A regional health authority runs hospitals, clinics and schools. It wants a mist spraying disinfection robot to treat empty rooms at night. Staff now carry foggers by hand, breathe the mist and miss corners. The robot must drive itself between furniture, turn on the spot and keep away from open stairs. The mist must dry without wetting surfaces.

The liquid is water with dilute hypochlorous acid or hydrogen peroxide. Cleaners fill and rinse the robot without tools. The authority buys by tender and repairs its own machines for seven years, so units must come out with hand tools.

The maker builds small cleaning machines. Its assemblers do not weld metal. Moulds must pay for themselves within four years' output, and press dies for steel parts would not.

| Need | Target or limit |
|---|---|
| Yearly volume | 1,000 |
| Liquid carried | 16 litres, 16 kg |
| Mist | at least 2.5 l/h, drops under 10 µm |
| Work on one charge | 3.2 h at 240 W average |
| Working speed | 0.3 m/s |
| Plan size | within a 600 mm circle, also while turning |
| Height | at most 1,600 mm; mist leaves above 1,200 mm |
| Dry mass | at most 50 kg, for two people to lift |
| Floors | dry; ramps to 7°, sills to 8 mm |
| Stability, full | stands at 10° of tilt in any direction |
| Stop on the level | within 100 mm |
| Existing docks | two level contact bars, 166 and 188 mm above the floor, 29.4 V, 8 A |
| Price | 9,000 euro delivered; 3,500 euro to make |

# The design

## What the limits ask

I assume 45 kg dry, so 61 kg full, or 598 N.

- **Ramp of 7°:** the slope pulls with 73 N, rolling takes about 18 N and 0.5 m/s² takes 31 N. On wheels of 82.5 mm radius that is 122 × 0.0825 / 2 = 5.0 N m each.
- **Push at the top:** about 80 N at 1,410 mm tips the full robot over a drive wheel (598 × 194 / 1,410). Everything between nozzle and frame must survive that. The pipe does, at 80 × 476 / 4,420 = 9 MPa; lid, duct and hooks are still to be worked out.
- **Energy:** 240 W × 3.2 h = 768 Wh.
- **Drops:** at 1.7 MHz an ultrasonic disc makes drops of about 0.34 (8πσ/ρf²)^⅓ = 3 µm in water. It needs no compressor. At 0.7 l/h a head, 2.5 l/h takes four.

## Where liquid, wheels and battery go

| Choice | Alternative | At the brief's limits |
|---|---|---|
| Heads in a shallow basin under the tank | Heads in the tank's floor | 16 litres in a 356 mm bore stand 160 mm deep and fall to nothing; the heads want a steady 40 mm or so |
| Tank on top, fed by gravity | Tank in the base, with a pump | 16 litres across 480 mm are 88 mm high, the space that battery and wheels need |
| Driven pair in the middle, sprung | The same pair, fixed | At the foot of a 7° ramp it hangs 10 mm in the air |
| | Driven pair at the rear | Turning about an axle 174 mm back sweeps a radius of 426 mm, not 257 |
| Hub motors | Gearmotors inboard | They would take the battery's place, and add a gearbox |
| Lithium-ion | Lead-acid | About 29 kg instead of 5.8: over 60 kg dry |
| Fixed pipe, nozzle turned by hand | Motorised mast | One outlet height meets the brief; a mast adds a drive, seals and cost |

The high tank costs stability. The castor stems therefore stand 174 mm ahead of and behind the axle, with only 22 mm of trail. A wheel that has swung inward still stands 152 mm out.

## A frame without welding

Three 4 mm steel plates stand on two tiers of aluminium hexagon posts, which screw into each other. Laser cutting needs no dies, and the frame goes together with hand tools. The bottom plate carries wheels and battery, the shelf carries computer and lidar, and the deck carries atomizer and tank.

## Keeping the drive wheels on the floor

Each wheel sits in a milled carrier on two 12 mm hardened posts, between a folded cradle below the plate and an arch above it. Travel is 15 mm each way. Two springs of 3.2 N/mm, pressed 16 mm, give 102 N. With 4.4 kg of wheel and carrier, each tyre presses with about 145 N.

The hub motor gives 8 N m rated against 5.0. The tyre runs 54 mm outboard of the posts, and the bush centres on each post are 38 mm apart. At full bump (240 N) and peak torque (15 N m) the worst bush takes:

- from the overhang: 240 × 54 / 38 / 2 = 170 N
- from the torque: 15,000 / 38 / 2 = 197 N
- from the push: 182 × 31 / 38 / 2 = 74 N, and 182 × 54 / 96 / 2 = 51 N because it acts outboard

The torque's share and the 74 N add along the robot, the other two across it: √(271² + 221²) = 350 N, against a rating of 410 N.

Spring-applied brakes of 4 N m a wheel hold the ramp, which needs 6.0 N m in all. A hand lever behind each tyre frees a flat robot. Six floor sensors look outward at 45°. Once the castors trail, they see an edge at least 100 mm before a wheel gets there.

## Holding the level on a slope

A float on a 76 mm arm lifts the tank's valve through an 8 mm arm. The liquid in the basin then stays about 38 mm over the discs. A pull-out standpipe has its mouth 19 mm above that level and 18 mm below the mouth of the fan's chimney. Float and standpipe are 47 mm apart, so even on 8° their levels differ by only 7 mm.

Overflow and drips fall through one straight pipe, past all electrics, into a pan of just under 1 litre below the bottom plate.

The fan draws room air through a washable filter and past the heads' fins, and blows it up the chimney into the basin. The air passes a baffle round the heads and carries the mist up a duct moulded into the tank. The tank has no seam under the liquid. A turn of 6° engages its four hooks.

## Pieces, materials and processes

| Pieces | Material | Process and what it asks |
|---|---|---|
| Plates, cradles, arches, brackets | S235 | laser, brake; constant thickness |
| Axle clamps, charging contacts | S355, brass | laser; plated |
| Frame posts | 6061 | sawn, turned |
| Carriers | 6061 | milled; all seats in one set-up |
| Guide posts | hardened shaft | turned ends, milled flats |
| Shells, skirt, collar, housing, lid | ABS | moulded; 0.6 to 1° of draft, radial slots for shrinkage |
| Rear panel | ABS V0 | moulded |
| Light ring, display lens; window | PC; acrylic | moulded |
| Tank, basin, baffle, float, pan | PP | moulded; resists the liquid |
| Standpipe, pipes | PVC | turned or sawn |
| Elbow, nozzle | PVC | moulded, cemented |
| Float fork, plunger | 316 | laser and bend; turned |
| Seals, filters, stop washers | foam, silicone, NBR | cut |
| Wheel and valve springs | spring steel, 304 | coiled |
| Circuit boards | FR4 | etched, fitted, varnished against the mist |

One mould serves both side shells. Motors, castors, ball bushes, battery, servo drive, computer, lidar, camera, mist heads, fan, switches and plugs are bought.

## Power, cables and the dock

The dock's 29.4 V means seven lithium cells in series: 25.9 V. To last 3.2 h after losing a fifth of its capacity, the pack needs 768 / 0.8 / 25.9 = 37 Ah. Eight cells of 5 Ah side by side give 40 Ah, 1,036 Wh. These 56 cells, 21 mm across and 70 mm high, stand 6 by 10 in a pack of 250 × 140 × 90 mm, with 30 mm left at one end for the protection board. They weigh 3.9 of its 5.8 kg. An ideal diode keeps the contacts dead away from the dock. The stop button opens two relays in series for the drive and one for the mist.

Motor cables leave by the axle bores and rise in free loops, so the suspension can move. Two plugs of different pole count join chassis and atomizer, with slack to lift it.

## Assembly and repair

1. Fit sensors, battery strap, servo drive and wheel modules to the bottom plate.
2. Add posts, battery, shelf, slot liners, light ring, drain pipe, deck and collar.
3. Push the shells in from outside; fit skirt, rear panel, drip pan and castors.
4. Build the atomizer aside, plug it in and fix it with four screws.
5. Turn the tank home; add lid and pipe.

For rinsing, pipe, lid and tank come off by hand. The basin holds 1.7 litres, more than the pan, so the bung comes out over a tray before the standpipe. Four screws then free the atomizer. The rear panel opens onto fuses and battery plug.

## Check against the brief

| Target | Verdict |
|---|---|
| 1,000 a year | not shown: the moulds' cost must be set against four years' 4,000 robots |
| 16 litres | met; about 19 litres up to the lid's seal |
| 2.5 l/h, under 10 µm | 2.8 l/h and 3 µm by rating and calculation; to be tested with the disinfectant |
| 3.2 h at 240 W | 1,036 / 240 = 4.3 h by the rating of a new pack, and 3.45 h after it has lost a fifth of its capacity; to be tested. 30 Ah would last 3.2 h only when new |
| 0.3 m/s | met on the level, at 35 rpm, and uphill if the tyres grip; missed down ramps |
| 600 mm circle | met: 514 mm with castors swung out |
| Height and outlet | met: 1,436 mm; lowest lip at 1,393 mm |
| 50 kg | 45 kg estimated; to be weighed |
| 7° ramp | torque met; grip to be tested, about 0.45 needed at the foot at a steady speed |
| 8 mm sill | to be tested; needs friction of about 0.5 |
| 10° tilt | estimated at 16°; to be tested |
| 100 mm stop | about 60 mm: 28 mm of braking and 0.1 s to close; to be tested |
| Dock | met: contacts centred at 166 and 188 mm |
| Price | not costed, so 3,500 euro to make isn't shown; quotes are needed; laser-cut steel, hub motors, the shared side mould and the fixed pipe serve it |

**Weak spots**

- Tyre grip doesn't rise with the load. If the wheels slip on ramp or sill, their springs must press harder.
- If the full robot tips onto one drive wheel, each of its bushes takes 598 × 54 / 38 / 2 = 425 N, just over the rating. Their static rating must cover it, or their centres move apart.
- Going down a 7° ramp, the brakes alone need about 145 mm from 0.3 m/s. A stair edge may be seen only 100 mm ahead, so the controller keeps to 0.1 m/s downhill, which triples the time on the ramp. The slope adds 73 / 61 × 0.1 = 0.12 m/s before the brakes close, so even without rolling resistance the stop takes 16 mm to close and 61 mm of braking. The authority must say if that pace will do; otherwise the brakes must be stronger.
- One charge sprays only 12 of the 16 litres, and under 10 once the pack has lost a fifth of its capacity. Emptying the tank would take 16 / 2.8 × 240 / 25.9 = 53 Ah; whether that is wanted is still to be asked.
- The 26 moulds weigh on the price.
- How far the mist carries is untested. Nor is drying shown: half-saturated air at 20 °C takes up about 9 g/m³, so 2.8 l/h fills 100 m³ in 19 minutes. Spraying time must follow room size.
- The liquid wets the valve's 304 spring and the heads' aluminium necks, and can pit both. They need a resistant metal or coating to last seven years.

design.py (build123d, millimetres) builds the pieces and their assembly, and ends with product, the parts list, where each made piece names the folder of its shop programs. Its other words: bodies: what moves as one, the first standing still; joins: how the copies of a body hold; joints: a tree, each at 0 in the pose drawn; stops: copies that meet at the end of a range; followers: pushed along until they touch; rolls: how it runs on the floor; springs: their two ends; cables: drawn only; order: each copy with the way it comes from, and how far; show: about six seconds of the product at work; along: threaded on before the wire is fixed; carries: the load of its use; yearly: how many are made in a year; spec: the ratings, loads, sizes and flows of such a product; drives: what moves each axis; tools: tool points with their payload. Part 1 of 4:

FILE: design.py
"""Mist spraying disinfection robot. The front is -x, the robot's left is -y."""
import math
from functools import cache

from build123d import *


DRAFT = 0.6  # degrees on the tall gloss walls
LEAN = math.tan(math.radians(DRAFT))
WALL = 3  # of the mouldings
ROOT, THIN_ROOT, BOX_ROOT = 1.5, 1.2, 1  # their inside corners, half the wall: at walls of 3, 2.5 and 2
RIB_ROOT = 0.8  # a quarter of the wall, where one stands on another or meets it in a wedge and more would sink
REBATE, LEDGE, PROUD, BOND = 1.6, 5, 0.3, 0.05  # seat of a bonded pane: depth, width, how far the pane stands out, bond line
GATE_POCKET = (7, 0.4)  # in a rebate's lower edge, for the vestige of the pane's gate: wide and deep
CLEAR = {3: 3.4, 4: 4.5, 5: 5.5, 6: 6.6, 8: 9, 10: 10.5}  # clearance holes
PITCH = {3: 0.5, 4: 0.7, 5: 0.8, 6: 1, 8: 1.25, 10: 1.5}
PILOT = {2.9: 2.3, 3.5: 2.8, 4.2: 3.3}  # for thread-forming screws
SLOT_PLAY = 2.4  # of the radial slots, which take up the scatter in a large moulding's shrinkage
PCB_T, PCB_HOLE, PCB_INSET, PCB_CORNER = 1.6, 3.2, 5, 3


def polar(r, angle):
    """The point at radius r, so many degrees from the front toward the left."""
    return -r * math.cos(math.radians(angle)), -r * math.sin(math.radians(angle))


def both_sides(r, *angles):
    return [polar(r, side * angle) for angle in angles for side in (1, -1)]


def corners(dx, dy, x=0, y=0):
    return [(x + i * dx, y + j * dy) for i in (-1, 1) for j in (-1, 1)]


def board_holes(size, x=0, y=0):
    return corners(size[0] / 2 - PCB_INSET, size[1] / 2 - PCB_INSET, x, y)


# Frame: three steel plates on two tiers of posts
PLATE_Z, PLATE_T, PLATE_R = 86, 4, 242
PLATE_TOP = PLATE_Z + PLATE_T
POST_AF, POST_L, POST_M, POST_STUD, POST_TAP = 19, 171, 8, 15, 18
POSTS = corners(88, 92)
SHELF_Z, SHELF_T, SHELF_R = PLATE_TOP + POST_L, 4, 238
SHELF_TOP = SHELF_Z + SHELF_T
DECK_Z, DECK_T, DECK_R = SHELF_TOP + POST_L, 4, 198
DECK_TOP = DECK_Z + DECK_T
HARNESS_D, HARNESS = 30, [(15, -88), (15, 88)]  # power rises on the left, signals on the right
PLUG_WAY_D, PLUGS = 36, HARNESS
BUTTON_NOTCH = (170, 18)  # in the deck: from this x outward, half width

# Drain: the basin's overflow and all that the collar's tray gathers fall through one straight pipe into a pan under the bottom plate
DRAIN_AT, DRAIN_D, DRAIN_T = (62, -83), 20, 1.5
DRAIN_Z, DRAIN_L = PLATE_Z - 6, 353
DRAIN_WAY_D, DRAIN_GROMMET_D, FUNNEL_WAY_D = 22, 25, 32  # in plate and liner, shelf, and deck
PAN_SIZE, PAN_T, PAN_CORNER, PAN_SPILL = (158, 196, 46), 2.5, 8, (26, 10)  # it holds 1 litre up to the notches in its sides, which also pass the motor cables
PAN_SCREWS, PAN_EAR_W, BUNG_AT, BUNG_D = corners(45, 106), 14, (60, 0), 14

# Drive wheels
WHEEL_D, WHEEL_W, TRACK = 165, 42, 388  # 6.5 inch hub motor
AXLE_Z, AXLE_D, AXLE_FLAT = WHEEL_D / 2, 16, 6.5
RELEASE_L, RELEASE_DIP, RELEASE_SWING = 100, 20, 12  # each brake's hand lever points rearward, so many degrees below level, and is pushed down
# Suspension
MODULE_Y, MODULE_W, TRAVEL = 140, 40, 15
GUIDE_X, GUIDE_D, GUIDE_M, GUIDE_TAP, GUIDE_FLATS = 48, 12, 6, 16, (10, 8)  # hardened shaft 12 h6; flats: across, long
CARRIER_L, CARRIER_LOW, CARRIER_HIGH, TOWER_X, GAP_X = 154, 22, 46, 63, 32  # low and high: from the axle
SADDLE_TOP, BUSH_D, BUSH_L, EDGE_BREAK = 6, 21, 30, 0.5  # two LM12UU ball bushes on each post
CLAMP_L, CLAMP_T, CLAMP_M, CLAMP_TAP, CLAMP_SCREWS = 50, 8, 6, 16, corners(14, 10)  # screws tightened to 5 N m
PAD_T, PAD_X = 3, 71
EAR_TOP = PLATE_Z - PAD_T - TRAVEL - AXLE_Z  # the carrier's ears meet the pads at full bump
STOP_T, STOP_D, STOP_BORE = 5, 24, GUIDE_D - 0.5  # the rubber grips the post
HAT_T, HAT_R, HAT_X, HAT_FLANGE, HAT_BOLTS, CLINCH_HOLE = 3, 6, 82, 116, corners(104, 10), 8.7
GUIDE_Z = AXLE_Z - CARRIER_LOW - TRAVEL - STOP_T
# 3.2 N/mm and 51 N each. 145 N stay on the castors with an empty tank, 300 N with a full one: they stay down on a ramp of 8 degrees
# and when the brakes stop the full robot; empty, the rear pair lifts by 2 mm in such a stop, and the springs are stiff enough to bring it back
SPRING = dict(wire=2, outer=18, active_coils=12.5, free_length=74, fitted_length=58)
SPRING_SEAT = (24, 13, 2.5)  # washer ISO 7089, M12
SPRING_Z = AXLE_Z + CARRIER_HIGH + SPRING_SEAT[2]
GUIDE_L = SPRING_Z + SPRING["fitted_length"] - GUIDE_Z
CRADLE_RISE, ARCH_RISE = PLATE_Z - GUIDE_Z, GUIDE_Z + GUIDE_L - PLATE_TOP
WHEEL_NOTCH = [(92, 166), (65, 117), (12, 86)]  # half width and inner edge: for tyre, carrier and motor cable

# Castors
CASTOR_X, CASTOR_TRAIL = 174, 22  # the stems stand far out and the trail is short, so that wheels swung inward still carry the full robot on a tilt
CASTOR_FRONT_Y, CASTOR_REAR_Y, CASTOR_D, CASTOR_W, CASTOR_STEM = 96, 82, 72, 30, 10
CASTOR_NUT = (14, 17.4, 3, 7.5)  # clinch nut: hole, body, shank, height
CASTORS = [(x, side * y) for x, y in ((-CASTOR_X, CASTOR_FRONT_Y), (CASTOR_X, CASTOR_REAR_Y)) for side in (-1, 1)]

# Skirt
SKIRT_Z, SKIRT_H, SKIRT_R, SKIRT_DIP, DIP_FLAT, DIP_END = 77, 48, 251.5, 23, 68, 106
SKIRT_LEDGE_R, SKIRT_SCREW_R, SKIRT_ANGLES = 236, 227, (22, 55, 125, 158)
SKIRT_SCREWS = both_sides(SKIRT_SCREW_R, *SKIRT_ANGLES)

# Lower shells; their heights count from SHELL_Z. With the skirt let down, front and rear come off outward, and after them the sides
SHELL_Z, SHELL_H, SHELL_R, SEAM_ANGLE, SEAM_GAP = PLATE_TOP, 202, 247, 56, 0.8
SEAMS = (SEAM_ANGLE, 180 - SEAM_ANGLE, SEAM_ANGLE - 180, -SEAM_ANGLE)  # the rear pair
BROW_H, BROW_Y = 5, 105
LUG_R, LUG_W, LUG_H, LUG_HOLE, END_LUGS, SIDE_LUGS = 227, 10.4, 9, 5, (-49, -28, 28, 49), (-27, 27)  # degrees from a shell's middle
LUG_L, LUG_T, LUG_RISE = 36, 1.8, 15  # a lug's longest reach, its walls, and the degrees by which its roof rises toward the shell
SHELL_SCREWS = [polar(LUG_R, middle + angle) for middle, lugs in ((0, END_LUGS), (180, END_LUGS), (90, SIDE_LUGS), (-90, SIDE_LUGS)) for angle in lugs]
STRIP_TOP, STRIP_W, STRIP_FOOT, STRIP_GAP = 170, 24, 1, 0.8
WINDOW = [(70, 192, 7), (46, 163, 80), (0, 132, 32)]  # half of the triangle: y, z, corner radius
PANEL_Z, PANEL_SIZE, PANEL_BOX, PANEL_X, PANEL_T = 104, (200, 132), (96, 84), 252, 2.5  # rear panel
PANEL_SCREW_ZS, PANEL_BOSS = (PANEL_Z - 59, PANEL_Z + 59), 9.5
CONTACT_SIZE, CONTACT_T, CONTACT_ZS, SWITCH_Z = (66, 14), 2, (76, 98), 126
CONTACT_STUD, FIXING_Y, TERMINAL_Y, TERMINAL_WAY_D = (4, 12), 26, 12, 9.5  # two studs hold a contact, a third takes its lead
SENSOR_Y, SENSOR_D, SENSOR_L = 30, 18, 32  # sonar and dock receiver beside the main switch

# Lidar slot and light ring
SLOT_Z, LINER_T, SLOT_R = SHELL_Z + SHELL_H - 3, 2.5, 245.2
HUMP_X, HUMP_Y, HUMP_CORNER, HUMP_DRAFT = (-108, 162), 118, 18, 3
LINER_RIM, LINER_FEET = 6, both_sides(228, 30, 90, 150)
LINER_STANDOFF, LINER_STUD, LINER_POSTS = 60, 12, [(-45, -92), (-45, 92), (135, -72), (135, 72)]
CEILING_Z = SHELF_TOP + LINER_STANDOFF + LINER_T
RING_Z, RING_H, RING_R, RING_T, RING_FLANGE_R = 325, 26, 250, 3, 234
LED_R, LED_Z, LED_W = 238, 334, 10
POST_WAY_D, LIDAR_WAY_D, LINER_HOLE, LINER_WASHER = 24, 76, 7, (18, 6.4, 1.6)
HAND_WAY, LINER_KERB = (14, 136, -56, 56), 3  # the opening over the sockets of computer and control board
CEILING_GATE, FLOOR_GATE, GATE_WAY_D = (0, 0), (-20, 0), 10  # the vestige of each liner's gate stands in a hole of the other

# Collar; its heights count from COLLAR_Z
COLLAR_Z, COLLAR_R, SHADOW = RING_Z + RING_H, 247.5, 4
RIM_FRONT, RIM_REAR, SCOOP_ANGLE, RIM_ROUND = 52, 135, 80, 4
THROAT_R, THROAT_Z = 197.3, 118
CREASE = (33.5, 41)  # degrees from the front, at the throat and at the rim
BUTTON_Z, BUTTON_HOLE, BUTTON_SEAT = 87, 19.2, (0.25, 3.25)  # seat: outer and inner face, under the slope
PILLAR_R, DOWEL_R, DOWEL_H, TRAY_KERB, FUNNEL_R, FUNNEL_L = 152, 12.5, 22, 12, 14.5, 26  # of the tray under the atomizer
PILLARS = both_sides(PILLAR_R, 30, 90, 150)
HOLD_DOWNS, HOLD_DOWN_M, DRIVER_WAY_D = both_sides(PILLAR_R, 41, 139), 5, 11  # screws from the atomizer's floor into the deck, reached with the tank off
STOP_X, STOP_Z, STOP_HOLE, STOP_SEAT_D = 222, 130, 22.3, 31  # upright behind the atomizer, inside the robot's outline

# Chassis electrics
BATTERY = (250, 140, 90)  # 56 cells 21700 stand in it, 6 by 10
HOLDER_T, HOLDER_R, HOLDER_X, HOLDER_Y, HOLDER_FOOT, HOLDER_TAB = 2, 2, 50, 40, 24, 22
HOLDER_SPLIT, HOLDER_SCREWS = 20, corners(40, 87)
CUSHION, CUSHION_CORNER, CUSHION_SQUEEZE = (76, 16, 3), 3, 1  # six foam strips take up the pack's tolerance
HOLDER_GAP = CUSHION[2] - CUSHION_SQUEEZE
KEEPER_W, KEEPER_H, KEEPER_SCREWS = 100, 22, [(143, -35), (143, 35)]
HOLDER_H = BATTERY[2] + HOLDER_GAP
BOARD_STANDOFF, STANDOFF_HOLE = 10, 4.2
POWER_X, POWER_BOARD, POWER_Z = 150, (136, 128), SHELF_TOP - BOARD_STANDOFF  # it hangs under the shelf, its fuses just inside the rear panel
DRIVE_X, DRIVE_SIZE, DRIVE_SCREWS = -179, (96, 150, 31), corners(36, 68)
SPEAKER_X, SPEAKER_EAR, SPEAKER_R = 196, 36, 28  # it speaks up through the floor of the lidar slot
LIDAR_X, LIDAR_SCREWS, LIDAR_BASE_H = -150, corners(27, 27), 30
CAMERA_Z, CAMERA_SIZE, CAMERA_SCREW_Y = 257, (20, 62, 18), 20
BRACKET_X, BRACKET_T, BRACKET_W, BRACKET_FOOT, BRACKET_DROP, BRACKET_SCREWS = -212, 2, 60, 24, 18, [(-196, -18), (-196, 18)]
CAMERA_NOTCH = (206, 60)  # in the shelf: from this x outward, half width
COMPUTER_X, COMPUTER_SIZE, COMPUTER_SCREWS = -38, (110, 100, 38), corners(40, 57)
CONTROL_X, CONTROL_BOARD, CONTROL_Z = 90, (80, 100), SHELF_Z + BOARD_STANDOFF
ANTENNA_AT = (-140, 60)
CLIFF_SIZE, CLIFF_EAR, CLIFF_SCREW_Y, CLIFF_SOCKET, CLIFF_WAY = (14, 40, 9), 4.5, 15, 3.5, (8, 14)
# Three cliff sensors at each end look down and outward from under the plate, and meet the floor 312 ahead of the centre and at 180 ahead, 230 aside.
# Forward or backward, and at any angle to an edge, one of them leads every wheel by 100 or more; the brakes need 60
CLIFF_MIDDLE_R, CLIFF_CORNER_R, CLIFF_ANGLE, CLIFF_SLANT = 228, 208, 52, 45
CLIFFS = [Rot(0, 0, end + angle) * Pos(r, 0) for end in (180, 0) for r, angle in ((CLIFF_MIDDLE_R, 0), (CLIFF_CORNER_R, -CLIFF_ANGLE), (CLIFF_CORNER_R, CLIFF_ANGLE))]
USB_SHELL, USB_GRIP = (4.5, 12, 12), (8, 16, 28)  # USB-A
MOTOR_LEAD_D, CLIP_X, CLIP_Y, CLIP_T, CLIP_EAR = 6, -105, 112, 1.2, 11

# Atomizer
FLOOR_Z, HOUSING_R, HOUSING_TOP, HOUSING_DRAFT = 457, 195, 648, 1
HOUSING_Z = FLOOR_Z + WALL
HOUSING_H = HOUSING_TOP - HOUSING_Z
DISPLAY_Z, DISPLAY_SIZE, DISPLAY_CORNER = 101, (180, 72), 10  # z from the housing's foot
GRILLE_Z, GRILLE_SIZE, GRILLE_SLOT, GRILLE_WEB, GRILLE_PITCH, GRILLE_ROWS = 72, (120, 76), (45, 4.5), 14, 8, 7
INTAKE_X, INTAKE_SIZE, INTAKE_CORNER, INTAKE_HOLE = 168, (112, 68, 10), 4, 10  # a washable pad of open-cell foam, a little larger than its box
BOX_T, BOX_LAP, BOX_WINDOW, BOX_BAR = 2, 2, (21.5, 30), 3  # the filter's box: wall, flange beyond the grille, and the openings in its bottom
DISPLAY_BOARD, DISPLAY_X, DISPLAY_HOLES = (160, 56), -168, corners(60, 23)
KEY_X, KEY_PITCH, KEY_PAD = 74, 14, 8  # a column of touch keys on each side of the readouts
KEYS = [(side * KEY_X, (k - 1.5) * KEY_PITCH) for side in (-1, 1) for k in range(4)]
MIST_X, MIST_BOARD, MIST_BOSS = -112, (90, 110), 8
WELL_X, WELL_Y, WELL_CORNER, WELL_T, WELL_DOOR = (-61, 126), 52, 26, 3.8, (96, 45)  # the middle of the wall round heads and fan
WEEP_D, WEEPS = 4, [*[polar(175, 60 * k) for k in range(6)], (-40, 0), (110, 0)]
SEAT_RING_R, SEAT_RING_H, MOUTH_R = 176.4, 12, 133
# Bayonet: four hooks under the tank drop through the housing's top, and a clockwise turn draws the tank onto its gasket, whose friction keeps it there.
# The rear hook is wider, so that the valve can only come over the float's finger
HOOK_R, HOOK_SHANKS, HOOK_TOE, HOOK_DROP, HOOK_RAMP, HOOK_PLAY, BAYONET_TURN = 167.5, (34, 26, 26, 26), 14, 18, (6, 1.5), 0.2, 6
# Basin, with heights from its underside
BASIN_Z, BASIN_R, BASIN_FLANGE_R = 582, 131, 162
BASIN_H = HOUSING_TOP + WALL - BASIN_Z
HEADS_AT, HEAD_HOLE, HEAD_EAR, BASIN_BOSS = corners(28, 28), 22, 22, 10
HEAD_NECK_D, HEAD_CUP_D, HEAD_CUP_H, HEAD_GLAND = 21.5, 25.5, 5, 3.4  # each O-ring is squeezed by 20% between neck and cup, whatever the floor does
FAN_X, FAN_S, FAN_T, FAN_P, FAN_BORE, CHIMNEY_H = 91, 60, 38, 50, 57, 76  # the chimney stays dry on a ramp of 8 degrees
LEVEL_AT, LEVEL_HOLE = (62, 83), 8.2
# The float lies beside the standpipe, 47 from centre to centre: on 8 degrees their levels differ by 7, and the mouth lies 19 over the working level, 18 under the chimney's
STANDPIPE_D, STANDPIPE_BORE, STANDPIPE_H = 22, 11, 55
STANDPIPE_PLUG, STANDPIPE_GROOVE = (17.7, 14), (15, 2.7, 6)  # across and long; root, width and depth of its middle under the shoulder
OUTLET_D, OUTLET_L, DOWNPIPE_D, DOWNPIPE_T = 18.2, 16, 24.4, 2.4
BAFFLE_Z, BAFFLE_R, BAFFLE_H, BAFFLE_EAR, BAFFLE_EAR_W, BAFFLE_T, BAFFLE_DOOR = 15, 58, 90, 68, 14, 2, (64, 50)
BAFFLE_TURN = 40  # of its ears, away from the float
VALVE_AT, SHORT_ARM, LONG_ARM, VALVE_LIFT = (-68, -90), 8, 76, 3  # the float's weight lifts with 3.1 N; spring and a full tank hold with 1.4 N
FLOAT_RISE, FLOAT_SWING = 10, 14  # degrees above and below the point where the valve shuts
PIVOT = (VALVE_AT[0] + SHORT_ARM, VALVE_AT[1], 640)
PEDESTAL_H, FORK_T, FORK_W, FORK_L, FORK_SCREW, PIN_D = 40, 1, 24, 24, 6, 3
FLOAT_D, FLOAT_LOW, FLOAT_HIGH, FLOAT_T, FINGER_H = 60, 22, 6, 3.5, 10  # heights from the pivot
GASKET_R, GASKET_T, GASKET_SQUEEZE = (130.8, 140), 4, 1.2  # soft closed-cell foam

# Tank; heights in it count from the top of the housing
TANK_R, TANK_H = 180, 252  # at its foot; one open moulding, which widens upward by its draft
LID_LIP_R, LID_LIP_H, LID_SEAL = 174, 22, (8, 10)  # the foam ring is squeezed by 30% in the tank's mouth, and so holds the lid
FILLER_AT, FILLER_D = polar(110, -135), 60
TANK_FLOOR_Z, TANK_RIB_H, SEAL_RING_R, STAND_RING_R, DUCT_R, DUCT_T, PIPE_SEAT = 30, 14, 136, 145, 33.4, 2.6, 223
BELL_R, BELL_KNEE, BELL_TOP = 61, 80, 100  # 120 of room for the fountains over the heads
STEM_D, GUIDE_TUBE_H, VALVE_PORT_R, VALVE_PORT_D, VALVE_SEAT_R, VALVE_SEAT_H = 4, 10, 5.8, 2.5, (7.6, 8.6), 1
SEAL_D, SEAL_T, SEAL_HOLE, TIP_D, SEAL_WASHER = 20, 2.5, 2.6, 3, (20, 3.2, 1.2)  # a soft disc under a steel washer
VALVE_SPRING = dict(wire=0.5, outer=7.5, active_coils=9, free_length=20, fitted_length=15)  # 0.9 N as fitted
E_CLIP = (6, 2.3, 0.6)  # DIN 6799: outside, groove, thickness
PLUNGER_Z, PLUNGER_FOOT, PLUNGER_RAMP = PIVOT[2] + FINGER_H, (16, 3), (3, 2.4)  # the foot's cone rides onto the finger as the tank is turned home
LID_Z, LID_R, LID_H, LID_ROUND = HOUSING_TOP + TANK_H, TANK_R + TANK_H * LEAN, 12, 10
LID_TOP = LID_Z + LID_H
HUB_R, HUB_SILL, HUB_H, HUB_SLOTS, HUB_SLOT = 52, 8, 22, 8, (28, 8)
HUB_SCREWS, VENTS, GLAND_R, GLAND_H = [polar(38.5, 90 * k + 45) for k in range(4)], [polar(38.5, 90 * k) for k in range(4)], 30.2, 3.6
FILTER_R, FILTER_H = (43, 48.5), 20

# Pipe and nozzle
PIPE_D, PIPE_T, PIPE_Z = 56, 2, HOUSING_TOP + PIPE_SEAT
ELBOW_Z, ELBOW_D, ELBOW_SOCKET, ELBOW_KNEE, TILT, ELBOW_NECK, SPIGOT = 1317, 62, 22, 44, 30, 14, 14
PIPE_L = ELBOW_Z + ELBOW_SOCKET - PIPE_Z
PIPE_LEAD, PIPE_LEAD_ANGLE, PIPE_LEAD_ROUND = 3, 15, 2  # lead-in for the O-ring, ISO 3601-2
NOZZLE_D, NOZZLE_H, NOZZLE_RIM_D, CAP_D, CAP_TOP, NOZZLE_RIBS = 68, 46, 80, 50, 60, 8
CAP_FOOT = 42  # leaves 1300 mm2 for the mist


def tan(degrees):
    return math.tan(math.radians(degrees))


def outline(points, plane=Plane.XY):
    """A sketch through the corners (u, v); a third number rounds that corner."""
    with BuildSketch(plane) as sketch:
        Polygon(*[p[:2] for p in points], align=None)
        for u, v, *radius in points:
            if radius:
                fillet(sketch.vertices().sort_by_distance((u, v, 0))[0], radius[0])
    return sketch.sketch


def mirrored(half):
    """The whole of a symmetric outline from its half at u >= 0."""
    return [*half, *[(-p[0], *p[1:]) for p in reversed(half) if p[0]]]


def spun(*points):
    """A solid of revolution about z through the corners (r, z)."""
    with BuildPart() as solid:
        revolve(outline(points, Plane.XZ), Axis.Z)
    return solid.part


def post(d, z0, z1, draft=0):
    """A round post, d across at z0, that narrows toward z1 by its draft."""
    return spun((0, z0), (d / 2, z0), (d / 2 - abs(z1 - z0) * tan(draft), z1), (0, z1))


def collet(r0, r1, z0, z1, draft=0):
    """A ring wall from r0 to r1 at z0, that thins toward z1 by its draft."""
    step = abs(z1 - z0) * tan(draft)
    return spun((r0, z0), (r1, z0), (r1 - step, z1), (r0 + step, z1))


def block(x0, x1, y0, y1, z0, z1, corner=0, draft=0):
    """A block that narrows upward by its draft."""
    with BuildPart() as solid:
        with BuildSketch(Plane.XY.offset(z0)):
            with Locations(((x0 + x1) / 2, (y0 + y1) / 2)):
                if corner:
                    RectangleRounded(x1 - x0, y1 - y0, corner)
                else:
                    Rectangle(x1 - x0, y1 - y0)
        extrude(amount=z1 - z0, taper=draft)
    return solid.part


def rib(r0, r1, width, z0, z1, draft=1):
    """A rib along x, of this width at its root z0."""
    tip = width / 2 - abs(z1 - z0) * tan(draft)
    with BuildPart() as solid:
        extrude(outline(mirrored([(width / 2, z0), (tip, z1)]), Plane.YZ.offset(r0)), amount=r1 - r0, dir=(1, 0, 0))
    return solid.part


def oblong(size, z, corner):
    """A rounded rectangle seen from the front."""
    return outline([(size[0] / 2 * i, z + size[1] / 2 * j, corner) for i, j in ((1, -1), (1, 1), (-1, 1), (-1, -1))], Plane.YZ)


def prism(shape, way, grow=0):
    """A front view's outline, grown or shrunk, drawn out to the front (way -1) or to the rear (1)."""
    face = Face(shape.face().outer_wire().offset_2d(grow)) if grow else shape.face()
    return Solid.extrude(face, (300 * way, 0, 0))


def patch(shape, way, cone, outer, inner, grow=0):
    """What lies within the outline, between two depths under a round wall."""
    return (prism(shape, way, grow) & cone(outer)) - cone(inner)


def pane(shape, way, cone):
    """A pane that fills its rebate."""
    return patch(shape, way, cone, -PROUD, REBATE - BOND, -0.2)


def rebate(shape, way, cone):
    """The rebate for a pane, with a pocket under the pane's gate."""
    (width, depth), low = GATE_POCKET, shape.bounding_box().min.Z
    return prism(shape, way) + block(*sorted((0, 300 * way)), -width / 2, width / 2, low - depth, low + 1) - cone(REBATE)


def pane_seat(shape, way, cone):
    """The rebate and the opening behind it."""
    return rebate(shape, way, cone) + (prism(shape, way, -LEDGE) - cone(WALL + 1))


def rings(part, z, *radii):
    """The round edges of these radii about the axis, at height z."""
    return part.edges().filter_by(GeomType.CIRCLE).filter_by(lambda e: (e.arc_center - Vector(0, 0, z)).length < 0.3 and any(abs(e.radius - r) < 0.2 for r in radii))


def roots(part, z):
    """The edges where walls and posts stand on a disc's face at z: all at that height but its rim."""
    return part.edges().filter_by(Plane.XY).filter_by_position(Axis.Z, z - 0.1, z + 0.1).sort_by(SortBy.LENGTH)[:-1]


def box_root(part):
    """The edges where a box meets the one face that it stands on."""
    return part.faces().filter_by(lambda f: bool(f.inner_wires()))[0].inner_wires()[0].edges()


def drilled(places, d, z0, z1):
    return [Pos(x, y) * post(d, z0, z1) for x, y in places]


def slotted(places, d, z0, z1):
    """Slots that point at the robot's axis."""
    with BuildPart() as slots:
        with BuildSketch(Plane.XY.offset(z0)):
            for x, y in places:
                with Locations((x, y)):
                    SlotCenterToCenter(SLOT_PLAY, d, rotation=math.degrees(math.atan2(y, x)))
        extrude(amount=z1 - z0)
    return slots.part


# ---------------------------------------------------------------- Frame

def shifted(places, x=0, y=0):
    return [(u + x, v + y) for u, v in places]


MODULE_BOLTS = [*shifted(HAT_BOLTS, y=-MODULE_Y), *shifted(HAT_BOLTS, y=MODULE_Y)]
SPEAKER_SCREWS = [(SPEAKER_X, -SPEAKER_EAR), (SPEAKER_X, SPEAKER_EAR)]
CLIP_SCREWS = [(CLIP_X, side * (CLIP_Y + CLIP_EAR)) for side in (-1, 1)]
CLIFF_SCREWS = [tuple((place * Pos(0, y)).position)[:2] for place in CLIFFS for y in (-CLIFF_SCREW_Y, CLIFF_SCREW_Y)]
STANDOFFS = [*board_holes(POWER_BOARD, POWER_X), *board_holes(CONTROL_BOARD, CONTROL_X)]
PLATE_TAPS = {4: [*SKIRT_SCREWS, *shifted(DRIVE_SCREWS, DRIVE_X), *HOLDER_SCREWS, *KEEPER_SCREWS, *PAN_SCREWS], 3: CLIFF_SCREWS}
SHELF_TAPS = {4: [*BRACKET_SCREWS, *shifted(COMPUTER_SCREWS, COMPUTER_X), *SPEAKER_SCREWS, *CLIP_SCREWS]}
DECK_TAPS = {4: PILLARS, HOLD_DOWN_M: HOLD_DOWNS}


def make_bottom_plate():
    with BuildPart() as plate:
        with BuildSketch() as flat:
            Circle(PLATE_R)
            for side in (-1, 1):
                for half, edge in WHEEL_NOTCH:
                    with Locations((0, side * (edge + 100))):
                        RectangleRounded(2 * half, 200, 4, mode=Mode.SUBTRACT)
            fillet(flat.vertices().filter_by(lambda v: abs(v.Y) > 200 and abs(v.X) > 50), 3)
            with Locations(*CLIFFS), Locations((CLIFF_SOCKET, 0)):
                RectangleRounded(*CLIFF_WAY, 1, mode=Mode.SUBTRACT)
            holes = [(POSTS, CLEAR[POST_M]), (CASTORS, CASTOR_NUT[0]), (MODULE_BOLTS, CLEAR[6]), (SHELL_SCREWS, LUG_HOLE), ([DRAIN_AT], DRAIN_WAY_D), *[(at, m) for m, at in PLATE_TAPS.items()]]
            for places, d in holes:
                with Locations(*places):
                    Circle(d / 2, mode=Mode.SUBTRACT)
        extrude(amount=PLATE_T)
    return plate.part


def make_shelf():
    with BuildPart() as shelf:
        with BuildSketch():
            Circle(SHELF_R)
            with Locations((-CAMERA_NOTCH[0] - 50, 0)):
                RectangleRounded(100, 2 * CAMERA_NOTCH[1], 3, mode=Mode.SUBTRACT)
            holes = [(POSTS, CLEAR[POST_M]), (HARNESS, HARNESS_D), (LINER_POSTS, CLEAR[6]), (shifted(LIDAR_SCREWS, LIDAR_X), CLEAR[3]), (STANDOFFS, STANDOFF_HOLE), ([DRAIN_AT], DRAIN_GROMMET_D)]
            for places, d in [*holes, *[(at, m) for m, at in SHELF_TAPS.items()]]:
                with Locations(*places):
                    Circle(d / 2, mode=Mode.SUBTRACT)
        extrude(amount=SHELF_T)
    return shelf.part


def make_deck():
    with BuildPart() as deck:
        with BuildSketch():
            Circle(DECK_R)
            with Locations((-BUTTON_NOTCH[0] - 50, 0)):
                RectangleRounded(100, 2 * BUTTON_NOTCH[1], 3, mode=Mode.SUBTRACT)
            for places, d in [(POSTS, CLEAR[POST_M]), (PLUGS, PLUG_WAY_D), ([DRAIN_AT], FUNNEL_WAY_D), *[(at, m) for m, at in DECK_TAPS.items()]]:
                with Locations(*places):
                    Circle(d / 2, mode=Mode.SUBTRACT)
        extrude(amount=DECK_T)
    return deck.part


def make_drain_pipe():
    return washer(DRAIN_D, DRAIN_D - 2 * DRAIN_T, DRAIN_L)  # 20 x 1.5 pipe


def pan_body(inset):
    """Origin on the plate's underside; it narrows downward."""
    x, y = PAN_SIZE[0] / 2 - inset, PAN_SIZE[1] / 2 - inset
    return block(-x, x, -y, y, 0, PAN_SIZE[2] - inset, PAN_CORNER - inset, 1).rotate(Axis.X, 180)


def pan_notches():
    half, reach = PAN_SPILL[0] / 2, PAN_SIZE[1] / 2 + 2
    return block(-half, half, -reach, reach, 0, PAN_SPILL[1], 0, 5).rotate(Axis.X, 180)


def make_drip_pan():
    """Catches what slops over the standpipe or runs down the tank, and is emptied by its bung"""
    with BuildPart() as pan:
        add(pan_body(0))
        fillet(pan.edges().group_by(Axis.Z)[0], PAN_T + 1.5)
        with BuildSketch():
            for x, y in PAN_SCREWS:
                with Locations((x, y - math.copysign(PAN_EAR_W / 2, y))):
                    SlotCenterToCenter(PAN_EAR_W, PAN_EAR_W, rotation=90)
        extrude(amount=-WALL)
        hollow = pan_body(PAN_T)
        add(hollow.fillet(1.5, hollow.edges().group_by(Axis.Z)[0]), mode=Mode.SUBTRACT)
        add(pan_notches(), mode=Mode.SUBTRACT)
        add([*drilled(PAN_SCREWS, CLEAR[4] + 0.5, -WALL, 0), *drilled([BUNG_AT], BUNG_D, -PAN_SIZE[2], PAN_T - PAN_SIZE[2])], mode=Mode.SUBTRACT)
    return pan.part


POST_RELIEF, POST_CHAMFER = (6.4, 2.5), 1.6


def make_frame_post():
    """Hexagon bar with an M8 stud below and an M8 hole above; the tiers screw into each other."""
    neck, corner, m = POST_RELIEF[0] / 2, POST_AF / 2 + POST_CHAMFER, POST_M / 2
    with BuildPart() as bar:
        with BuildSketch():
            RegularPolygon(POST_AF / 2, 6, major_radius=False)
        extrude(amount=POST_L)
        add(spun((0, 0), (POST_AF / 2, 0), (corner, POST_CHAMFER), (corner, POST_L - POST_CHAMFER), (POST_AF / 2, POST_L), (0, POST_L)), mode=Mode.INTERSECT)
        add(spun((0, 0), (neck, 0), (neck, -POST_RELIEF[1]), (m, -POST_RELIEF[1]), (m, 1 - POST_STUD), (m - 1, -POST_STUD), (0, -POST_STUD)))
        add(tapped(POST_M, POST_TAP).moved(Pos(0, 0, POST_L)), mode=Mode.SUBTRACT)
    return bar.part


def tap_drill(m):
    return round(m - PITCH[m] + 0.01, 1)


def tapped(m, depth):
    """A blind tapped hole down from z = 0, with its drilled run-out and point."""
    core, deep = tap_drill(m) / 2, depth + 3 * PITCH[m]
    return spun((0, 0), (m / 2, 0), (m / 2, -depth), (core, -depth), (core, -deep), (0, -deep - core * tan(20)))


# ---------------------------------------------------------------- Suspension

def hat(rise, bolt_hole):
    """A hat section with its flanges on z = 0, whose crown carries the guide posts."""
    inner, outer = HAT_R, HAT_R + HAT_T
    under = [(HAT_X, rise, inner), (HAT_X, 0, outer), (HAT_FLANGE, 0)]
    over = [(HAT_FLANGE, HAT_T), (HAT_X + HAT_T, HAT_T, inner), (HAT_X + HAT_T, rise + HAT_T, outer)]
    with BuildPart() as strap:
        extrude(outline(mirrored(under + over), Plane.XZ), amount=MODULE_W / 2, both=True)
        add(drilled(HAT_BOLTS, bolt_hole, 0, HAT_T), mode=Mode.SUBTRACT)
        add(drilled([(-GUIDE_X, 0), (GUIDE_X, 0)], CLEAR[GUIDE_M], rise, rise + HAT_T), mode=Mode.SUBTRACT)
    return strap.part


def make_cradle():
    return hat(CRADLE_RISE, CLINCH_HOLE)


def make_arch():
    return hat(ARCH_RISE, CLEAR[6])


def make_guide_post():
    """It is screwed down with the carrier already on it, which sets the spacing; a spanner holds it by its flats."""
    r, (across, long) = GUIDE_D / 2, GUIDE_FLATS
    with BuildPart() as guide:
        add(spun((0, 0), (r - EDGE_BREAK, 0), (r, EDGE_BREAK), (r, GUIDE_L - EDGE_BREAK), (r - EDGE_BREAK, GUIDE_L), (0, GUIDE_L)))
        with Locations(Pos(0, 0, GUIDE_L), Rot(180, 0, 0)):
            add(tapped(GUIDE_M, GUIDE_TAP), mode=Mode.SUBTRACT)
        with PolarLocations(0, 2):
            add(block(across / 2, GUIDE_D, -r, r, GUIDE_L - long, GUIDE_L), mode=Mode.SUBTRACT)
    return guide.part


def make_carrier():
    """Origin on the axle. Two towers hold the bushes, the saddle between them holds the motor."""
    half = [(CARRIER_L / 2, -CARRIER_LOW), (CARRIER_L / 2, EAR_TOP), (TOWER_X, EAR_TOP), (TOWER_X, CARRIER_HIGH), (GAP_X, CARRIER_HIGH), (GAP_X, SADDLE_TOP)]
    seat, lead = BUSH_D / 2, EDGE_BREAK  # 21 H7
    with BuildPart() as carrier:
        extrude(outline(mirrored(half), Plane.XZ), amount=MODULE_W / 2, both=True)
        with BuildSketch(Plane.XZ), Locations((0, AXLE_D / 2)):
            SlotCenterToCenter(AXLE_D, AXLE_D, rotation=90)
        extrude(amount=MODULE_W, both=True, mode=Mode.SUBTRACT)
        with Locations((-GUIDE_X, 0), (GUIDE_X, 0)):
            add(spun((0, -CARRIER_LOW), (seat + lead, -CARRIER_LOW), (seat, lead - CARRIER_LOW), (seat, CARRIER_HIGH - lead), (seat + lead, CARRIER_HIGH), (0, CARRIER_HIGH)), mode=Mode.SUBTRACT)
        with Locations(*[(x, y, SADDLE_TOP) for x, y in CLAMP_SCREWS]):
            add(tapped(CLAMP_M, CLAMP_TAP), mode=Mode.SUBTRACT)
    return carrier.part


def make_axle_clamp():
    with BuildPart() as clamp:
        with BuildSketch():
            RectangleRounded(CLAMP_L, MODULE_W, 3)
            with Locations(*CLAMP_SCREWS):
                Circle(CLEAR[CLAMP_M] / 2, mode=Mode.SUBTRACT)
        extrude(amount=CLAMP_T)
    return clamp.part


def washer(outer, inner, t):
    with BuildPart() as ring:
        with BuildSketch():
            Circle(outer / 2)
            Circle(inner / 2, mode=Mode.SUBTRACT)
        extrude(amount=t)
    return ring.part


def make_stop_washer():
    return washer(STOP_D, STOP_BORE, STOP_T)


def coil(spring):
    return washer(spring["outer"], spring["outer"] - 2 * spring["wire"], spring["fitted_length"])


def make_wheel_spring():
    return coil(SPRING)


# ---------------------------------------------------------------- Brackets

HOLDER_LEG, HOLDER_END = BATTERY[1] / 2 + HOLDER_GAP, BATTERY[0] / 2 + HOLDER_GAP


def make_battery_holder():
    """A strap over the pack with four feet and a tab at the front."""
    t, inner, outer, h = HOLDER_T, HOLDER_R, HOLDER_R + HOLDER_T, HOLDER_H
    strap = [(HOLDER_LEG, h, inner), (HOLDER_LEG, 0, outer), (HOLDER_LEG + HOLDER_FOOT, 0), (HOLDER_LEG + HOLDER_FOOT, t), (HOLDER_LEG + t, t, inner), (HOLDER_LEG + t, h + t, outer)]
    tab = [(0, h), (-HOLDER_END, h, inner), (-HOLDER_END, h - HOLDER_TAB), (-HOLDER_END - t, h - HOLDER_TAB), (-HOLDER_END - t, h + t, outer), (0, h + t)]
    with BuildPart() as holder:
        extrude(outline(mirrored(strap), Plane.YZ), amount=HOLDER_X, both=True)
        extrude(outline(tab, Plane.XZ), amount=HOLDER_Y, both=True)
        add(block(-HOLDER_SPLIT, HOLDER_SPLIT, -150, 150, 0, HOLDER_TAB), mode=Mode.SUBTRACT)  # room for the motor cables
        add(drilled(HOLDER_SCREWS, CLEAR[4], 0, t), mode=Mode.SUBTRACT)
    return holder.part


def make_battery_keeper():
    """An angle behind the pack; without it the pack slides out to the rear."""
    t = HOLDER_T
    with BuildPart() as keeper:
        extrude(outline([(0, KEEPER_H), (0, 0, HOLDER_R + t), (HOLDER_FOOT, 0), (HOLDER_FOOT, t), (t, t, HOLDER_R), (t, KEEPER_H)], Plane.XZ), amount=KEEPER_W / 2, both=True)
        add(drilled(shifted(KEEPER_SCREWS, -HOLDER_END), CLEAR[4], 0, t), mode=Mode.SUBTRACT)
    return keeper.part


def make_battery_cushion():
    with BuildPart() as cushion:
        with BuildSketch():
            RectangleRounded(*CUSHION[:2], CUSHION_CORNER)
        extrude(amount=CUSHION[2])
    return cushion.part


def make_camera_bracket():
    """Origin at the shelf's top, in the bracket's front face."""
    t = BRACKET_T
    with BuildPart() as bracket:
        extrude(outline([(0, -BRACKET_DROP), (t, -BRACKET_DROP), (t, 0, t), (BRACKET_FOOT, 0), (BRACKET_FOOT, t), (0, t, 2 * t)], Plane.XZ), amount=BRACKET_W / 2, both=True)
        add(drilled(shifted(BRACKET_SCREWS, -BRACKET_X), CLEAR[4], 0, t), mode=Mode.SUBTRACT)
        with BuildSketch(Plane.YZ), Locations((-CAMERA_SCREW_Y, CAMERA_Z - SHELF_TOP), (CAMERA_SCREW_Y, CAMERA_Z - SHELF_TOP)):
            Circle(CLEAR[3] / 2)
        extrude(amount=t, mode=Mode.SUBTRACT)
    return bracket.part


# ---------------------------------------------------------------- Covers of the base

SKIRT_SEAT = PLATE_Z - SKIRT_Z


def skirt_r(z):
    return SKIRT_R - (SKIRT_H - z) * LEAN


def skirt_dip():
    """What the top edge leaves free over the drive wheels."""
    top, low, far = SKIRT_H + 0.1, SKIRT_H - SKIRT_DIP, DIP_END + 30
    with BuildPart() as dip:
        with BuildSketch(Plane.XZ):
            with BuildLine():
                FilletPolyline((-far, top), (-DIP_END, top), (-DIP_FLAT, low), (DIP_FLAT, low), (DIP_END, top), (far, top), radius=30)
                Polyline((far, top), (far, top + 9), (-far, top + 9), (-far, top))
            make_face()
        extrude(amount=SKIRT_R + 5, both=True)
    return dip.part


def make_skirt():
    inner, under = SKIRT_R - 2.9, SKIRT_SEAT - WALL
    with BuildPart() as skirt:
        add(spun((skirt_r(0), 0, 1), (SKIRT_R, SKIRT_H), (inner + (SKIRT_H - SKIRT_SEAT) * LEAN, SKIRT_H), (inner, SKIRT_SEAT, RIB_ROOT), (SKIRT_LEDGE_R, SKIRT_SEAT), (SKIRT_LEDGE_R, under),
                 (inner - 0.2, under, RIB_ROOT), (inner - 0.1, 0)))
        with BuildSketch(Plane.XY.offset(under)):  # screw tabs
            for angle in SKIRT_ANGLES:
                with Locations(Rot(0, 0, angle) * Pos(-SKIRT_SCREW_R - 5, 0), Rot(0, 0, -angle) * Pos(-SKIRT_SCREW_R - 5, 0)):
                    SlotCenterToCenter(10, 18)
        extrude(amount=WALL)
        add(slotted(SKIRT_SCREWS, CLEAR[4], 0, SKIRT_SEAT), mode=Mode.SUBTRACT)
        add(skirt_dip(), mode=Mode.SUBTRACT)
    return skirt.part


def shell_r(z, depth=0):
    return SHELL_R - depth + z * LEAN


@cache
def shell_cone(depth):
    """All that lies so deep under the lower shells' outer face. Its seam stands at the side."""
    return spun((0, -10), (shell_r(-10, depth), -10), (shell_r(SHELL_H + 20, depth), SHELL_H + 20), (0, SHELL_H + 20)).rotate(Axis.Z, 90)


def strip_shape():
    r = STRIP_W / 2
    return outline(mirrored([(r + (STRIP_TOP + 20) * LEAN, -20), (r, STRIP_TOP, r - 0.2)]), Plane.YZ)


def window_shape():
    return outline(mirrored(WINDOW), Plane.YZ)


def panel_shape():
    return oblong(PANEL_SIZE, PANEL_Z, 10)


def lug_roof(angle, depth=0):
    return Plane((*polar(LUG_R, angle), LUG_H - depth), z_dir=(tan(LUG_RISE), 0, 1))


def lug_cores(angle):
    """A lug's pocket and the hole for its brass insert, both open below."""
    (x, y), half = polar(LUG_R, angle), LUG_W / 2 - LUG_T
    pocket = block(x - LUG_L, x - LUG_HOLE, y - half, y + half, 0, 3 * LUG_H, 1, 1) & post(2 * (SHELL_R - WALL) - 0.2, 0, 3 * LUG_H, 1)
    hole = post(LUG_HOLE, 0, 3 * LUG_H).moved(Pos(x, y))
    return [pocket.split(lug_roof(angle, LUG_T), Keep.BOTTOM), hole.split(lug_roof(angle), Keep.BOTTOM)]


def shell_lug(angle):
    """A hollow foot on a shell at the front. It runs along x, the way that the shell's mould opens."""
    r, wide = LUG_W / 2, LUG_W / 2 + LUG_L * tan(1)
    with BuildPart() as lug:
        with BuildSketch(), Locations(polar(LUG_R, angle)):
            Circle(r)
            Polygon((0, r), (-LUG_L, wide), (-LUG_L, -wide), (0, -r), align=None)
        extrude(amount=3 * LUG_H)
        split(bisect_by=lug_roof(angle), keep=Keep.BOTTOM)
        add(shell_cone(WALL / 2), mode=Mode.INTERSECT)
        add(lug_cores(angle), mode=Mode.SUBTRACT)
    return lug.part


def lower_shell(middle, half_angle, lugs, top):
    """An arc of the lower wall about the direction middle, with its lugs and half a strip notch at each end."""
    wall = outline([(shell_r(0), 0), (shell_r(top), top), (shell_r(top, WALL), top), (shell_r(0, WALL), 0)], Plane.XZ)
    with BuildPart() as shell:
        revolve(wall.rotate(Axis.Z, 180 + middle - half_angle), Axis.Z, 2 * half_angle)
        with Locations(Rot(0, 0, middle - half_angle), Rot(0, 0, middle + half_angle)):
            add(prism(strip_shape(), -1), mode=Mode.SUBTRACT)
            add(rib(-300, -200, SEAM_GAP + 2 * (top - STRIP_TOP + 2) * LEAN, STRIP_TOP - 1, top + 1, DRAFT), mode=Mode.SUBTRACT)
        with Locations(Rot(0, 0, middle)):
            add([shell_lug(angle) for angle in lugs])
    return shell.part


def make_front_shell():
    with BuildPart() as shell:
        add(lower_shell(0, SEAM_ANGLE, END_LUGS, SHELL_H + BROW_H + 1))
        with BuildSketch(Plane.YZ):  # the rim rises to a low brow over the window
            with BuildLine():
                brow = Spline((-BROW_Y, SHELL_H), (0, SHELL_H + BROW_H), (BROW_Y, SHELL_H), tangents=((1, 0), (1, 0)))
                Polyline(brow @ 1, (300, SHELL_H), (300, SHELL_H + 20), (-300, SHELL_H + 20), (-300, SHELL_H), brow @ 0)
            make_face()
        extrude(amount=-300, mode=Mode.SUBTRACT)
        add(pane_seat(window_shape(), -1, shell_cone), mode=Mode.SUBTRACT)
    return shell.part


def make_side_shell():
    """The same for both sides, drawn at the front."""
    return lower_shell(0, 90 - SEAM_ANGLE, SIDE_LUGS, SHELL_H)


def panel_seat(z, depth):
    """A place on the rear shell's middle line, so deep under its face; z points outward."""
    return Pos(shell_r(z, depth), 0, z) * Location(Plane.YZ)


def make_rear_shell():
    """Two ribbed bosses with brass inserts take the panel's screws"""
    with BuildPart() as shell:
        add(lower_shell(180, SEAM_ANGLE, END_LUGS, SHELL_H))
        add(pane_seat(panel_shape(), 1, shell_cone), mode=Mode.SUBTRACT)
        for z, turn in zip(PANEL_SCREW_ZS, (-90, 90)):
            seat = panel_seat(z, REBATE)
            add([post(2 * LUG_HOLE + 0.4, 0.5, -PANEL_BOSS, 1).moved(seat) & shell_cone(REBATE), rib(3, 16, 1.8, -0.5, -6).moved(seat * Rot(0, 0, turn))])
            add(post(LUG_HOLE, 1, -PANEL_BOSS).moved(seat), mode=Mode.SUBTRACT)
    return shell.part

def make_side_strip():
    """Drawn at the front of the shells' axis. Its back flange is bonded to a side shell and reaches behind the next one."""
    back = WALL + BOND
    with BuildPart() as strip:
        add(patch(strip_shape(), -1, shell_cone, 0, back, -STRIP_GAP))
        add(patch(strip_shape(), -1, shell_cone, back, back + 2, 4))
        add(patch(strip_shape(), -1, shell_cone, 2.5, 9, -STRIP_GAP - 2.5), mode=Mode.SUBTRACT)
        split(bisect_by=Plane.XY.offset(STRIP_FOOT))
    return strip.part


def make_window():
    with BuildPart() as window:
        add(pane(window_shape(), -1, shell_cone))
    return window.part


CONTACT_STUDS = [(-FIXING_Y, 0), (FIXING_Y, 0), (TERMINAL_Y, 0)]
CONTACT_FIXINGS = [(y, z) for z in CONTACT_ZS for y in (-FIXING_Y, FIXING_Y)]
CONTACT_TERMINALS = [(side * TERMINAL_Y, z) for side, z in zip((1, -1), CONTACT_ZS)]


def panel_box(inset, x, edge):
    """The flat-faced box that stands out of the rear panel."""
    w, h = PANEL_BOX[0] / 2 - inset, PANEL_BOX[1] / 2 - inset
    box = block(-w, w, -h, h, 0, x - 238, 6 - inset, 2)
    return box.fillet(edge, box.edges().group_by(Axis.Z)[-1]).moved(Location(Plane.YZ) * Pos(0, PANEL_Z, 238))


def make_rear_panel():
    """The door to the fuses and the pack's plug. It carries the charging contacts, the main switch and the rear sensors"""
    with BuildPart() as panel:
        add(patch(panel_shape(), 1, shell_cone, -PROUD, REBATE - BOND, -0.3))
        add(panel_box(0, PANEL_X, 2) - shell_cone(0.5))
        fillet(box_root(panel), BOX_ROOT)
        add(panel_box(2, PANEL_X - PANEL_T, BOX_ROOT), mode=Mode.SUBTRACT)
        with BuildSketch(Plane.YZ.offset(PANEL_X)):
            with Locations(*CONTACT_FIXINGS, *[(0, z) for z in PANEL_SCREW_ZS]):
                Circle(CLEAR[4] / 2)
            with Locations(*CONTACT_TERMINALS):
                Circle(TERMINAL_WAY_D / 2)
            with Locations((0, SWITCH_Z)):
                Circle(BUTTON_HOLE / 2)
            with Locations((-SENSOR_Y, SWITCH_Z), (SENSOR_Y, SWITCH_Z)):
                Circle(SENSOR_D / 2 + 0.1)
        extrude(amount=-10, mode=Mode.SUBTRACT)
    return panel.part


def make_charging_contact():
    """Its studs are pressed in flush. The lead's lug is clamped on a nut that bears on the brass itself, clear of the panel"""
    with BuildPart() as contact:
        with BuildSketch():
            RectangleRounded(*CONTACT_SIZE, 3)
            with Locations(*CONTACT_STUDS):
                Circle(CONTACT_STUD[0] / 2, mode=Mode.SUBTRACT)
        extrude(amount=CONTACT_T)
    return contact.part


HUMP_H = CEILING_Z - SLOT_Z
LINER_WAYS = [(POSTS, POST_WAY_D), (HARNESS, HARNESS_D), (LINER_POSTS, LINER_HOLE), ([DRAIN_AT], DRAIN_WAY_D)]


def hump(inset):
    body = block(HUMP_X[0] + inset, HUMP_X[1] - inset, inset - HUMP_Y, HUMP_Y - inset, 0, HUMP_H - inset, HUMP_CORNER - inset, HUMP_DRAFT)
    return body.fillet(THIN_ROOT + LINER_T - inset, body.edges().group_by(Axis.Z)[-1])


def make_slot_floor():
    """The black floor of the lidar slot; its hump hides posts, computer and harness, and its rim backs the shells."""
    with BuildPart() as floor:
        add(post(2 * SLOT_R, 0, LINER_T))
        add(collet(SLOT_R - LINER_T, SLOT_R, 0, -LINER_RIM, 2))
        add(hump(0))
        add(hump(LINER_T), mode=Mode.SUBTRACT)
        fillet(roots(floor, 0), THIN_ROOT + LINER_T)
        fillet([*rings(floor, 0, SLOT_R - LINER_T), *roots(floor, LINER_T)], THIN_ROOT)
        with Locations(*LINER_FEET):
            add(collet(3, 5, 0, SHELF_TOP - SLOT_Z, DRAFT))
        for x, r in ((LIDAR_X, LIDAR_WAY_D / 2 + 0.3), (SPEAKER_X, SPEAKER_R - 8)):  # kerbs keep spills out of the base
            with Locations((x, 0)):
                add(collet(r, r + 1.6, LINER_T, LINER_T + LINER_KERB, 2))
        add([*drilled([(LIDAR_X, 0)], LIDAR_WAY_D, 0, LINER_T), block(*HAND_WAY, HUMP_H - LINER_T, HUMP_H, 10)], mode=Mode.SUBTRACT)
        add(drilled(shifted([(0, 0), *[polar(14, 60 * k) for k in range(6)]], SPEAKER_X), 8, 0, LINER_T), mode=Mode.SUBTRACT)  # sound holes
        for places, d in [*LINER_WAYS, ([CEILING_GATE], GATE_WAY_D)]:
            add(drilled(places, d, HUMP_H - LINER_T, HUMP_H), mode=Mode.SUBTRACT)
    return floor.part


LED_WALL_H = COLLAR_Z - RING_T - CEILING_Z


def make_slot_ceiling():
    """The slot's black ceiling; its ring wall carries the LED strip and the light ring."""
    with BuildPart() as ceiling:
        with BuildSketch():
            Circle(RING_R - RING_T - 1.5)
            with PolarLocations(RING_R - RING_T - 3.2, 6, 30):  # noses that centre the light ring
                Circle(3)
        extrude(amount=LINER_T)
        add(collet(LED_R - LINER_T, LED_R, LINER_T, LED_WALL_H, DRAFT))
        fillet(rings(ceiling, LINER_T, LED_R - LINER_T, LED_R), RIB_ROOT)
        with PolarLocations(0, 12, 15):
            add(rib(160, LED_R - 1, 1.6, LINER_T, LINER_T + 8))
        for places, d in [*LINER_WAYS, ([FLOOR_GATE], GATE_WAY_D)]:
            add(drilled(places, d, 0, LINER_T), mode=Mode.SUBTRACT)
        add(block(*HAND_WAY, 0, LINER_T, 10), mode=Mode.SUBTRACT)
        add(rib(-2, 2, 4, LED_WALL_H, LED_Z - CEILING_Z, 2).moved(Rot(0, 0, 90) * Pos(LED_R - 1.2, 0)), mode=Mode.SUBTRACT)  # notch for the strip's lead
    return ceiling.part


def make_light_ring():
    top, under = RING_R - RING_H * LEAN, RING_H - RING_T
    with BuildPart() as ring:
        add(spun((RING_R, 0), (top, RING_H - 0.8), (top - 0.8, RING_H), (RING_FLANGE_R, RING_H), (RING_FLANGE_R, under), (top - RING_T, under, ROOT), (RING_R - RING_T + 0.1, 0)))
    return ring.part


COLLAR_SEAT = DECK_TOP - COLLAR_Z
THROAT_LAND, TRAY_TOP, STOOL_BORE = THROAT_R + WALL, COLLAR_SEAT + WALL, CLEAR[HOLD_DOWN_M] + SLOT_PLAY


def collar_r(z, depth=0):
    return COLLAR_R - depth - (z - SHADOW) * LEAN


def rim_z(angle):
    """The rim sweeps up from the front to the sides."""
    t = min(abs(angle) / SCOOP_ANGLE, 1)
    return RIM_FRONT + (RIM_REAR - RIM_FRONT) * t * t * (3 - 2 * t)


def slope_z(angle, r, depth=0):
    """Height of the collar's top, or of a face so deep under it; it runs straight from the throat to the rim."""
    rise = (rim_z(angle) - THROAT_Z) / (collar_r(rim_z(angle)) - THROAT_LAND)
    return THROAT_Z + (r - THROAT_LAND) * rise - depth * math.hypot(1, rise)


def collar_corner(angle, depth):
    r = collar_r(rim_z(angle), depth)
    z = slope_z(angle, r, depth)
    return collar_r(z, depth), z


def collar_section(angle):
    """The throat is left thick, and bored out afterwards."""
    foot, inner = COLLAR_SEAT + 0.5, THROAT_R - 2 * WALL
    return [(collar_r(SHADOW), SHADOW), (*collar_corner(angle, 0), RIM_ROUND), (THROAT_LAND, THROAT_Z), (inner, THROAT_Z), (inner, foot), (THROAT_LAND - 0.6, foot),
            (THROAT_LAND - 0.2, slope_z(angle, THROAT_LAND - 0.2, WALL), RIB_ROOT), (*collar_corner(angle, WALL), THIN_ROOT), (collar_r(0, WALL), 0), (collar_r(0, 1.6), 0), (collar_r(0, 1.5), SHADOW)]


def scooped(section):
    """A ring through section(angle): lofted across the scoop, turned behind it."""
    cut = lambda angle: outline(section(angle), Plane.XZ.rotated((0, 0, 180 + angle)))
    with BuildPart() as ring:
        loft([cut(SCOOP_ANGLE * k / 12).face() for k in range(-12, 13)])
        revolve(cut(SCOOP_ANGLE), Axis.Z, 360 - 2 * SCOOP_ANGLE)
    return ring.part


SLOPE_RUN, SLOPE_DROP = collar_r(RIM_FRONT) - THROAT_LAND, THROAT_Z - RIM_FRONT
BUTTON_PLANE = Plane((-THROAT_LAND - SLOPE_RUN * (THROAT_Z - BUTTON_Z) / SLOPE_DROP, 0, BUTTON_Z), x_dir=(0, -1, 0), z_dir=(-SLOPE_DROP, 0, SLOPE_RUN))


def crease(side):
    """The fine groove that bounds the front facet."""
    marks = [(CREASE[0] + (CREASE[1] - CREASE[0]) * k / 4, THROAT_LAND + 1 + (COLLAR_R - THROAT_LAND - 5) * k / 4) for k in range(5)]
    with BuildPart() as groove:
        with BuildLine():
            path = Spline(*[(*polar(r, side * angle), slope_z(angle, r) + 0.4) for angle, r in marks])
        with BuildSketch(Plane(path @ 0, z_dir=path % 0)):
            Circle(1)
        sweep()
    return groove.part


def stop_boss():
    """Makes a level wall for the stop button in the rear slope: raised on the low side, filled in under the high side."""
    under = spun((THROAT_R, 0), (COLLAR_R, 0), *[(r, slope_z(180, r, WALL / 2)) for r in (COLLAR_R, THROAT_R)])
    raised, filled = post(STOP_SEAT_D + 2 * WALL, STOP_Z, THROAT_Z - 2, -3), post(STOP_SEAT_D + WALL + 1, STOP_Z - WALL, RIM_REAR, -3)
    return [Pos(STOP_X, 0) * raised - under, (Pos(STOP_X, 0) * filled) & under]


def screw_dome(depth):
    """Covers a deck screw's head."""
    return post(21 - 2 * depth, COLLAR_SEAT, COLLAR_SEAT + 7.5 - depth, 3)


def funnel(depth):
    """The tray's outlet, so deep under its dry side; the spout hangs in the drain pipe."""
    spout, mouth = DRAIN_D / 2 - DRAIN_T - 0.4 - depth, FUNNEL_R + 3.5 - 1.6 * depth
    return spun((0, TRAY_TOP), (mouth, TRAY_TOP), (spout, TRAY_TOP - mouth + spout), (spout - 0.3, COLLAR_SEAT - FUNNEL_L), (0, COLLAR_SEAT - FUNNEL_L)).moved(Pos(DRAIN_AT))


def tray():
    """Closes the collar under the atomizer. Its only low opening is the funnel: the plugs pass inside kerbs, its screws stand in six hollow dowels, and the atomizer's pass through four stools"""
    top, edge = TRAY_TOP, THROAT_R - WALL
    with BuildPart() as pan:
        add([spun((0, COLLAR_SEAT), (edge - 2, COLLAR_SEAT), (edge + 1, COLLAR_SEAT + 0.8), (edge, top), (0, top)), funnel(0)])
        with Locations(*PLUGS):
            add(post(PLUG_WAY_D + 4.8, top, top + TRAY_KERB, 1))
        with Locations(*PILLARS):
            add(spun((DOWEL_R - 2.8, top), (DOWEL_R, top), (DOWEL_R - 0.7, top + DOWEL_H - 1), (DOWEL_R - 1.5, top + DOWEL_H), (DOWEL_R - 2.5, top + DOWEL_H)))
        with Locations(*HOLD_DOWNS):
            add(post(STOOL_BORE + 2 * WALL, top, FLOOR_Z - COLLAR_Z, 1))
        fillet(roots(pan, top), RIB_ROOT)
        with Locations(*POSTS):
            add(screw_dome(0))
            add(screw_dome(2.5), mode=Mode.SUBTRACT)
        with Locations(*PLUGS):
            add(post(PLUG_WAY_D, top, top + TRAY_KERB, -1), mode=Mode.SUBTRACT)
        with Locations(*HOLD_DOWNS):
            add(post(STOOL_BORE, FLOOR_Z - COLLAR_Z, COLLAR_SEAT, DRAFT), mode=Mode.SUBTRACT)
        add([funnel(2.2), *drilled(PLUGS, PLUG_WAY_D, COLLAR_SEAT, top), slotted(PILLARS, CLEAR[4], COLLAR_SEAT, top)], mode=Mode.SUBTRACT)
    return pan.part
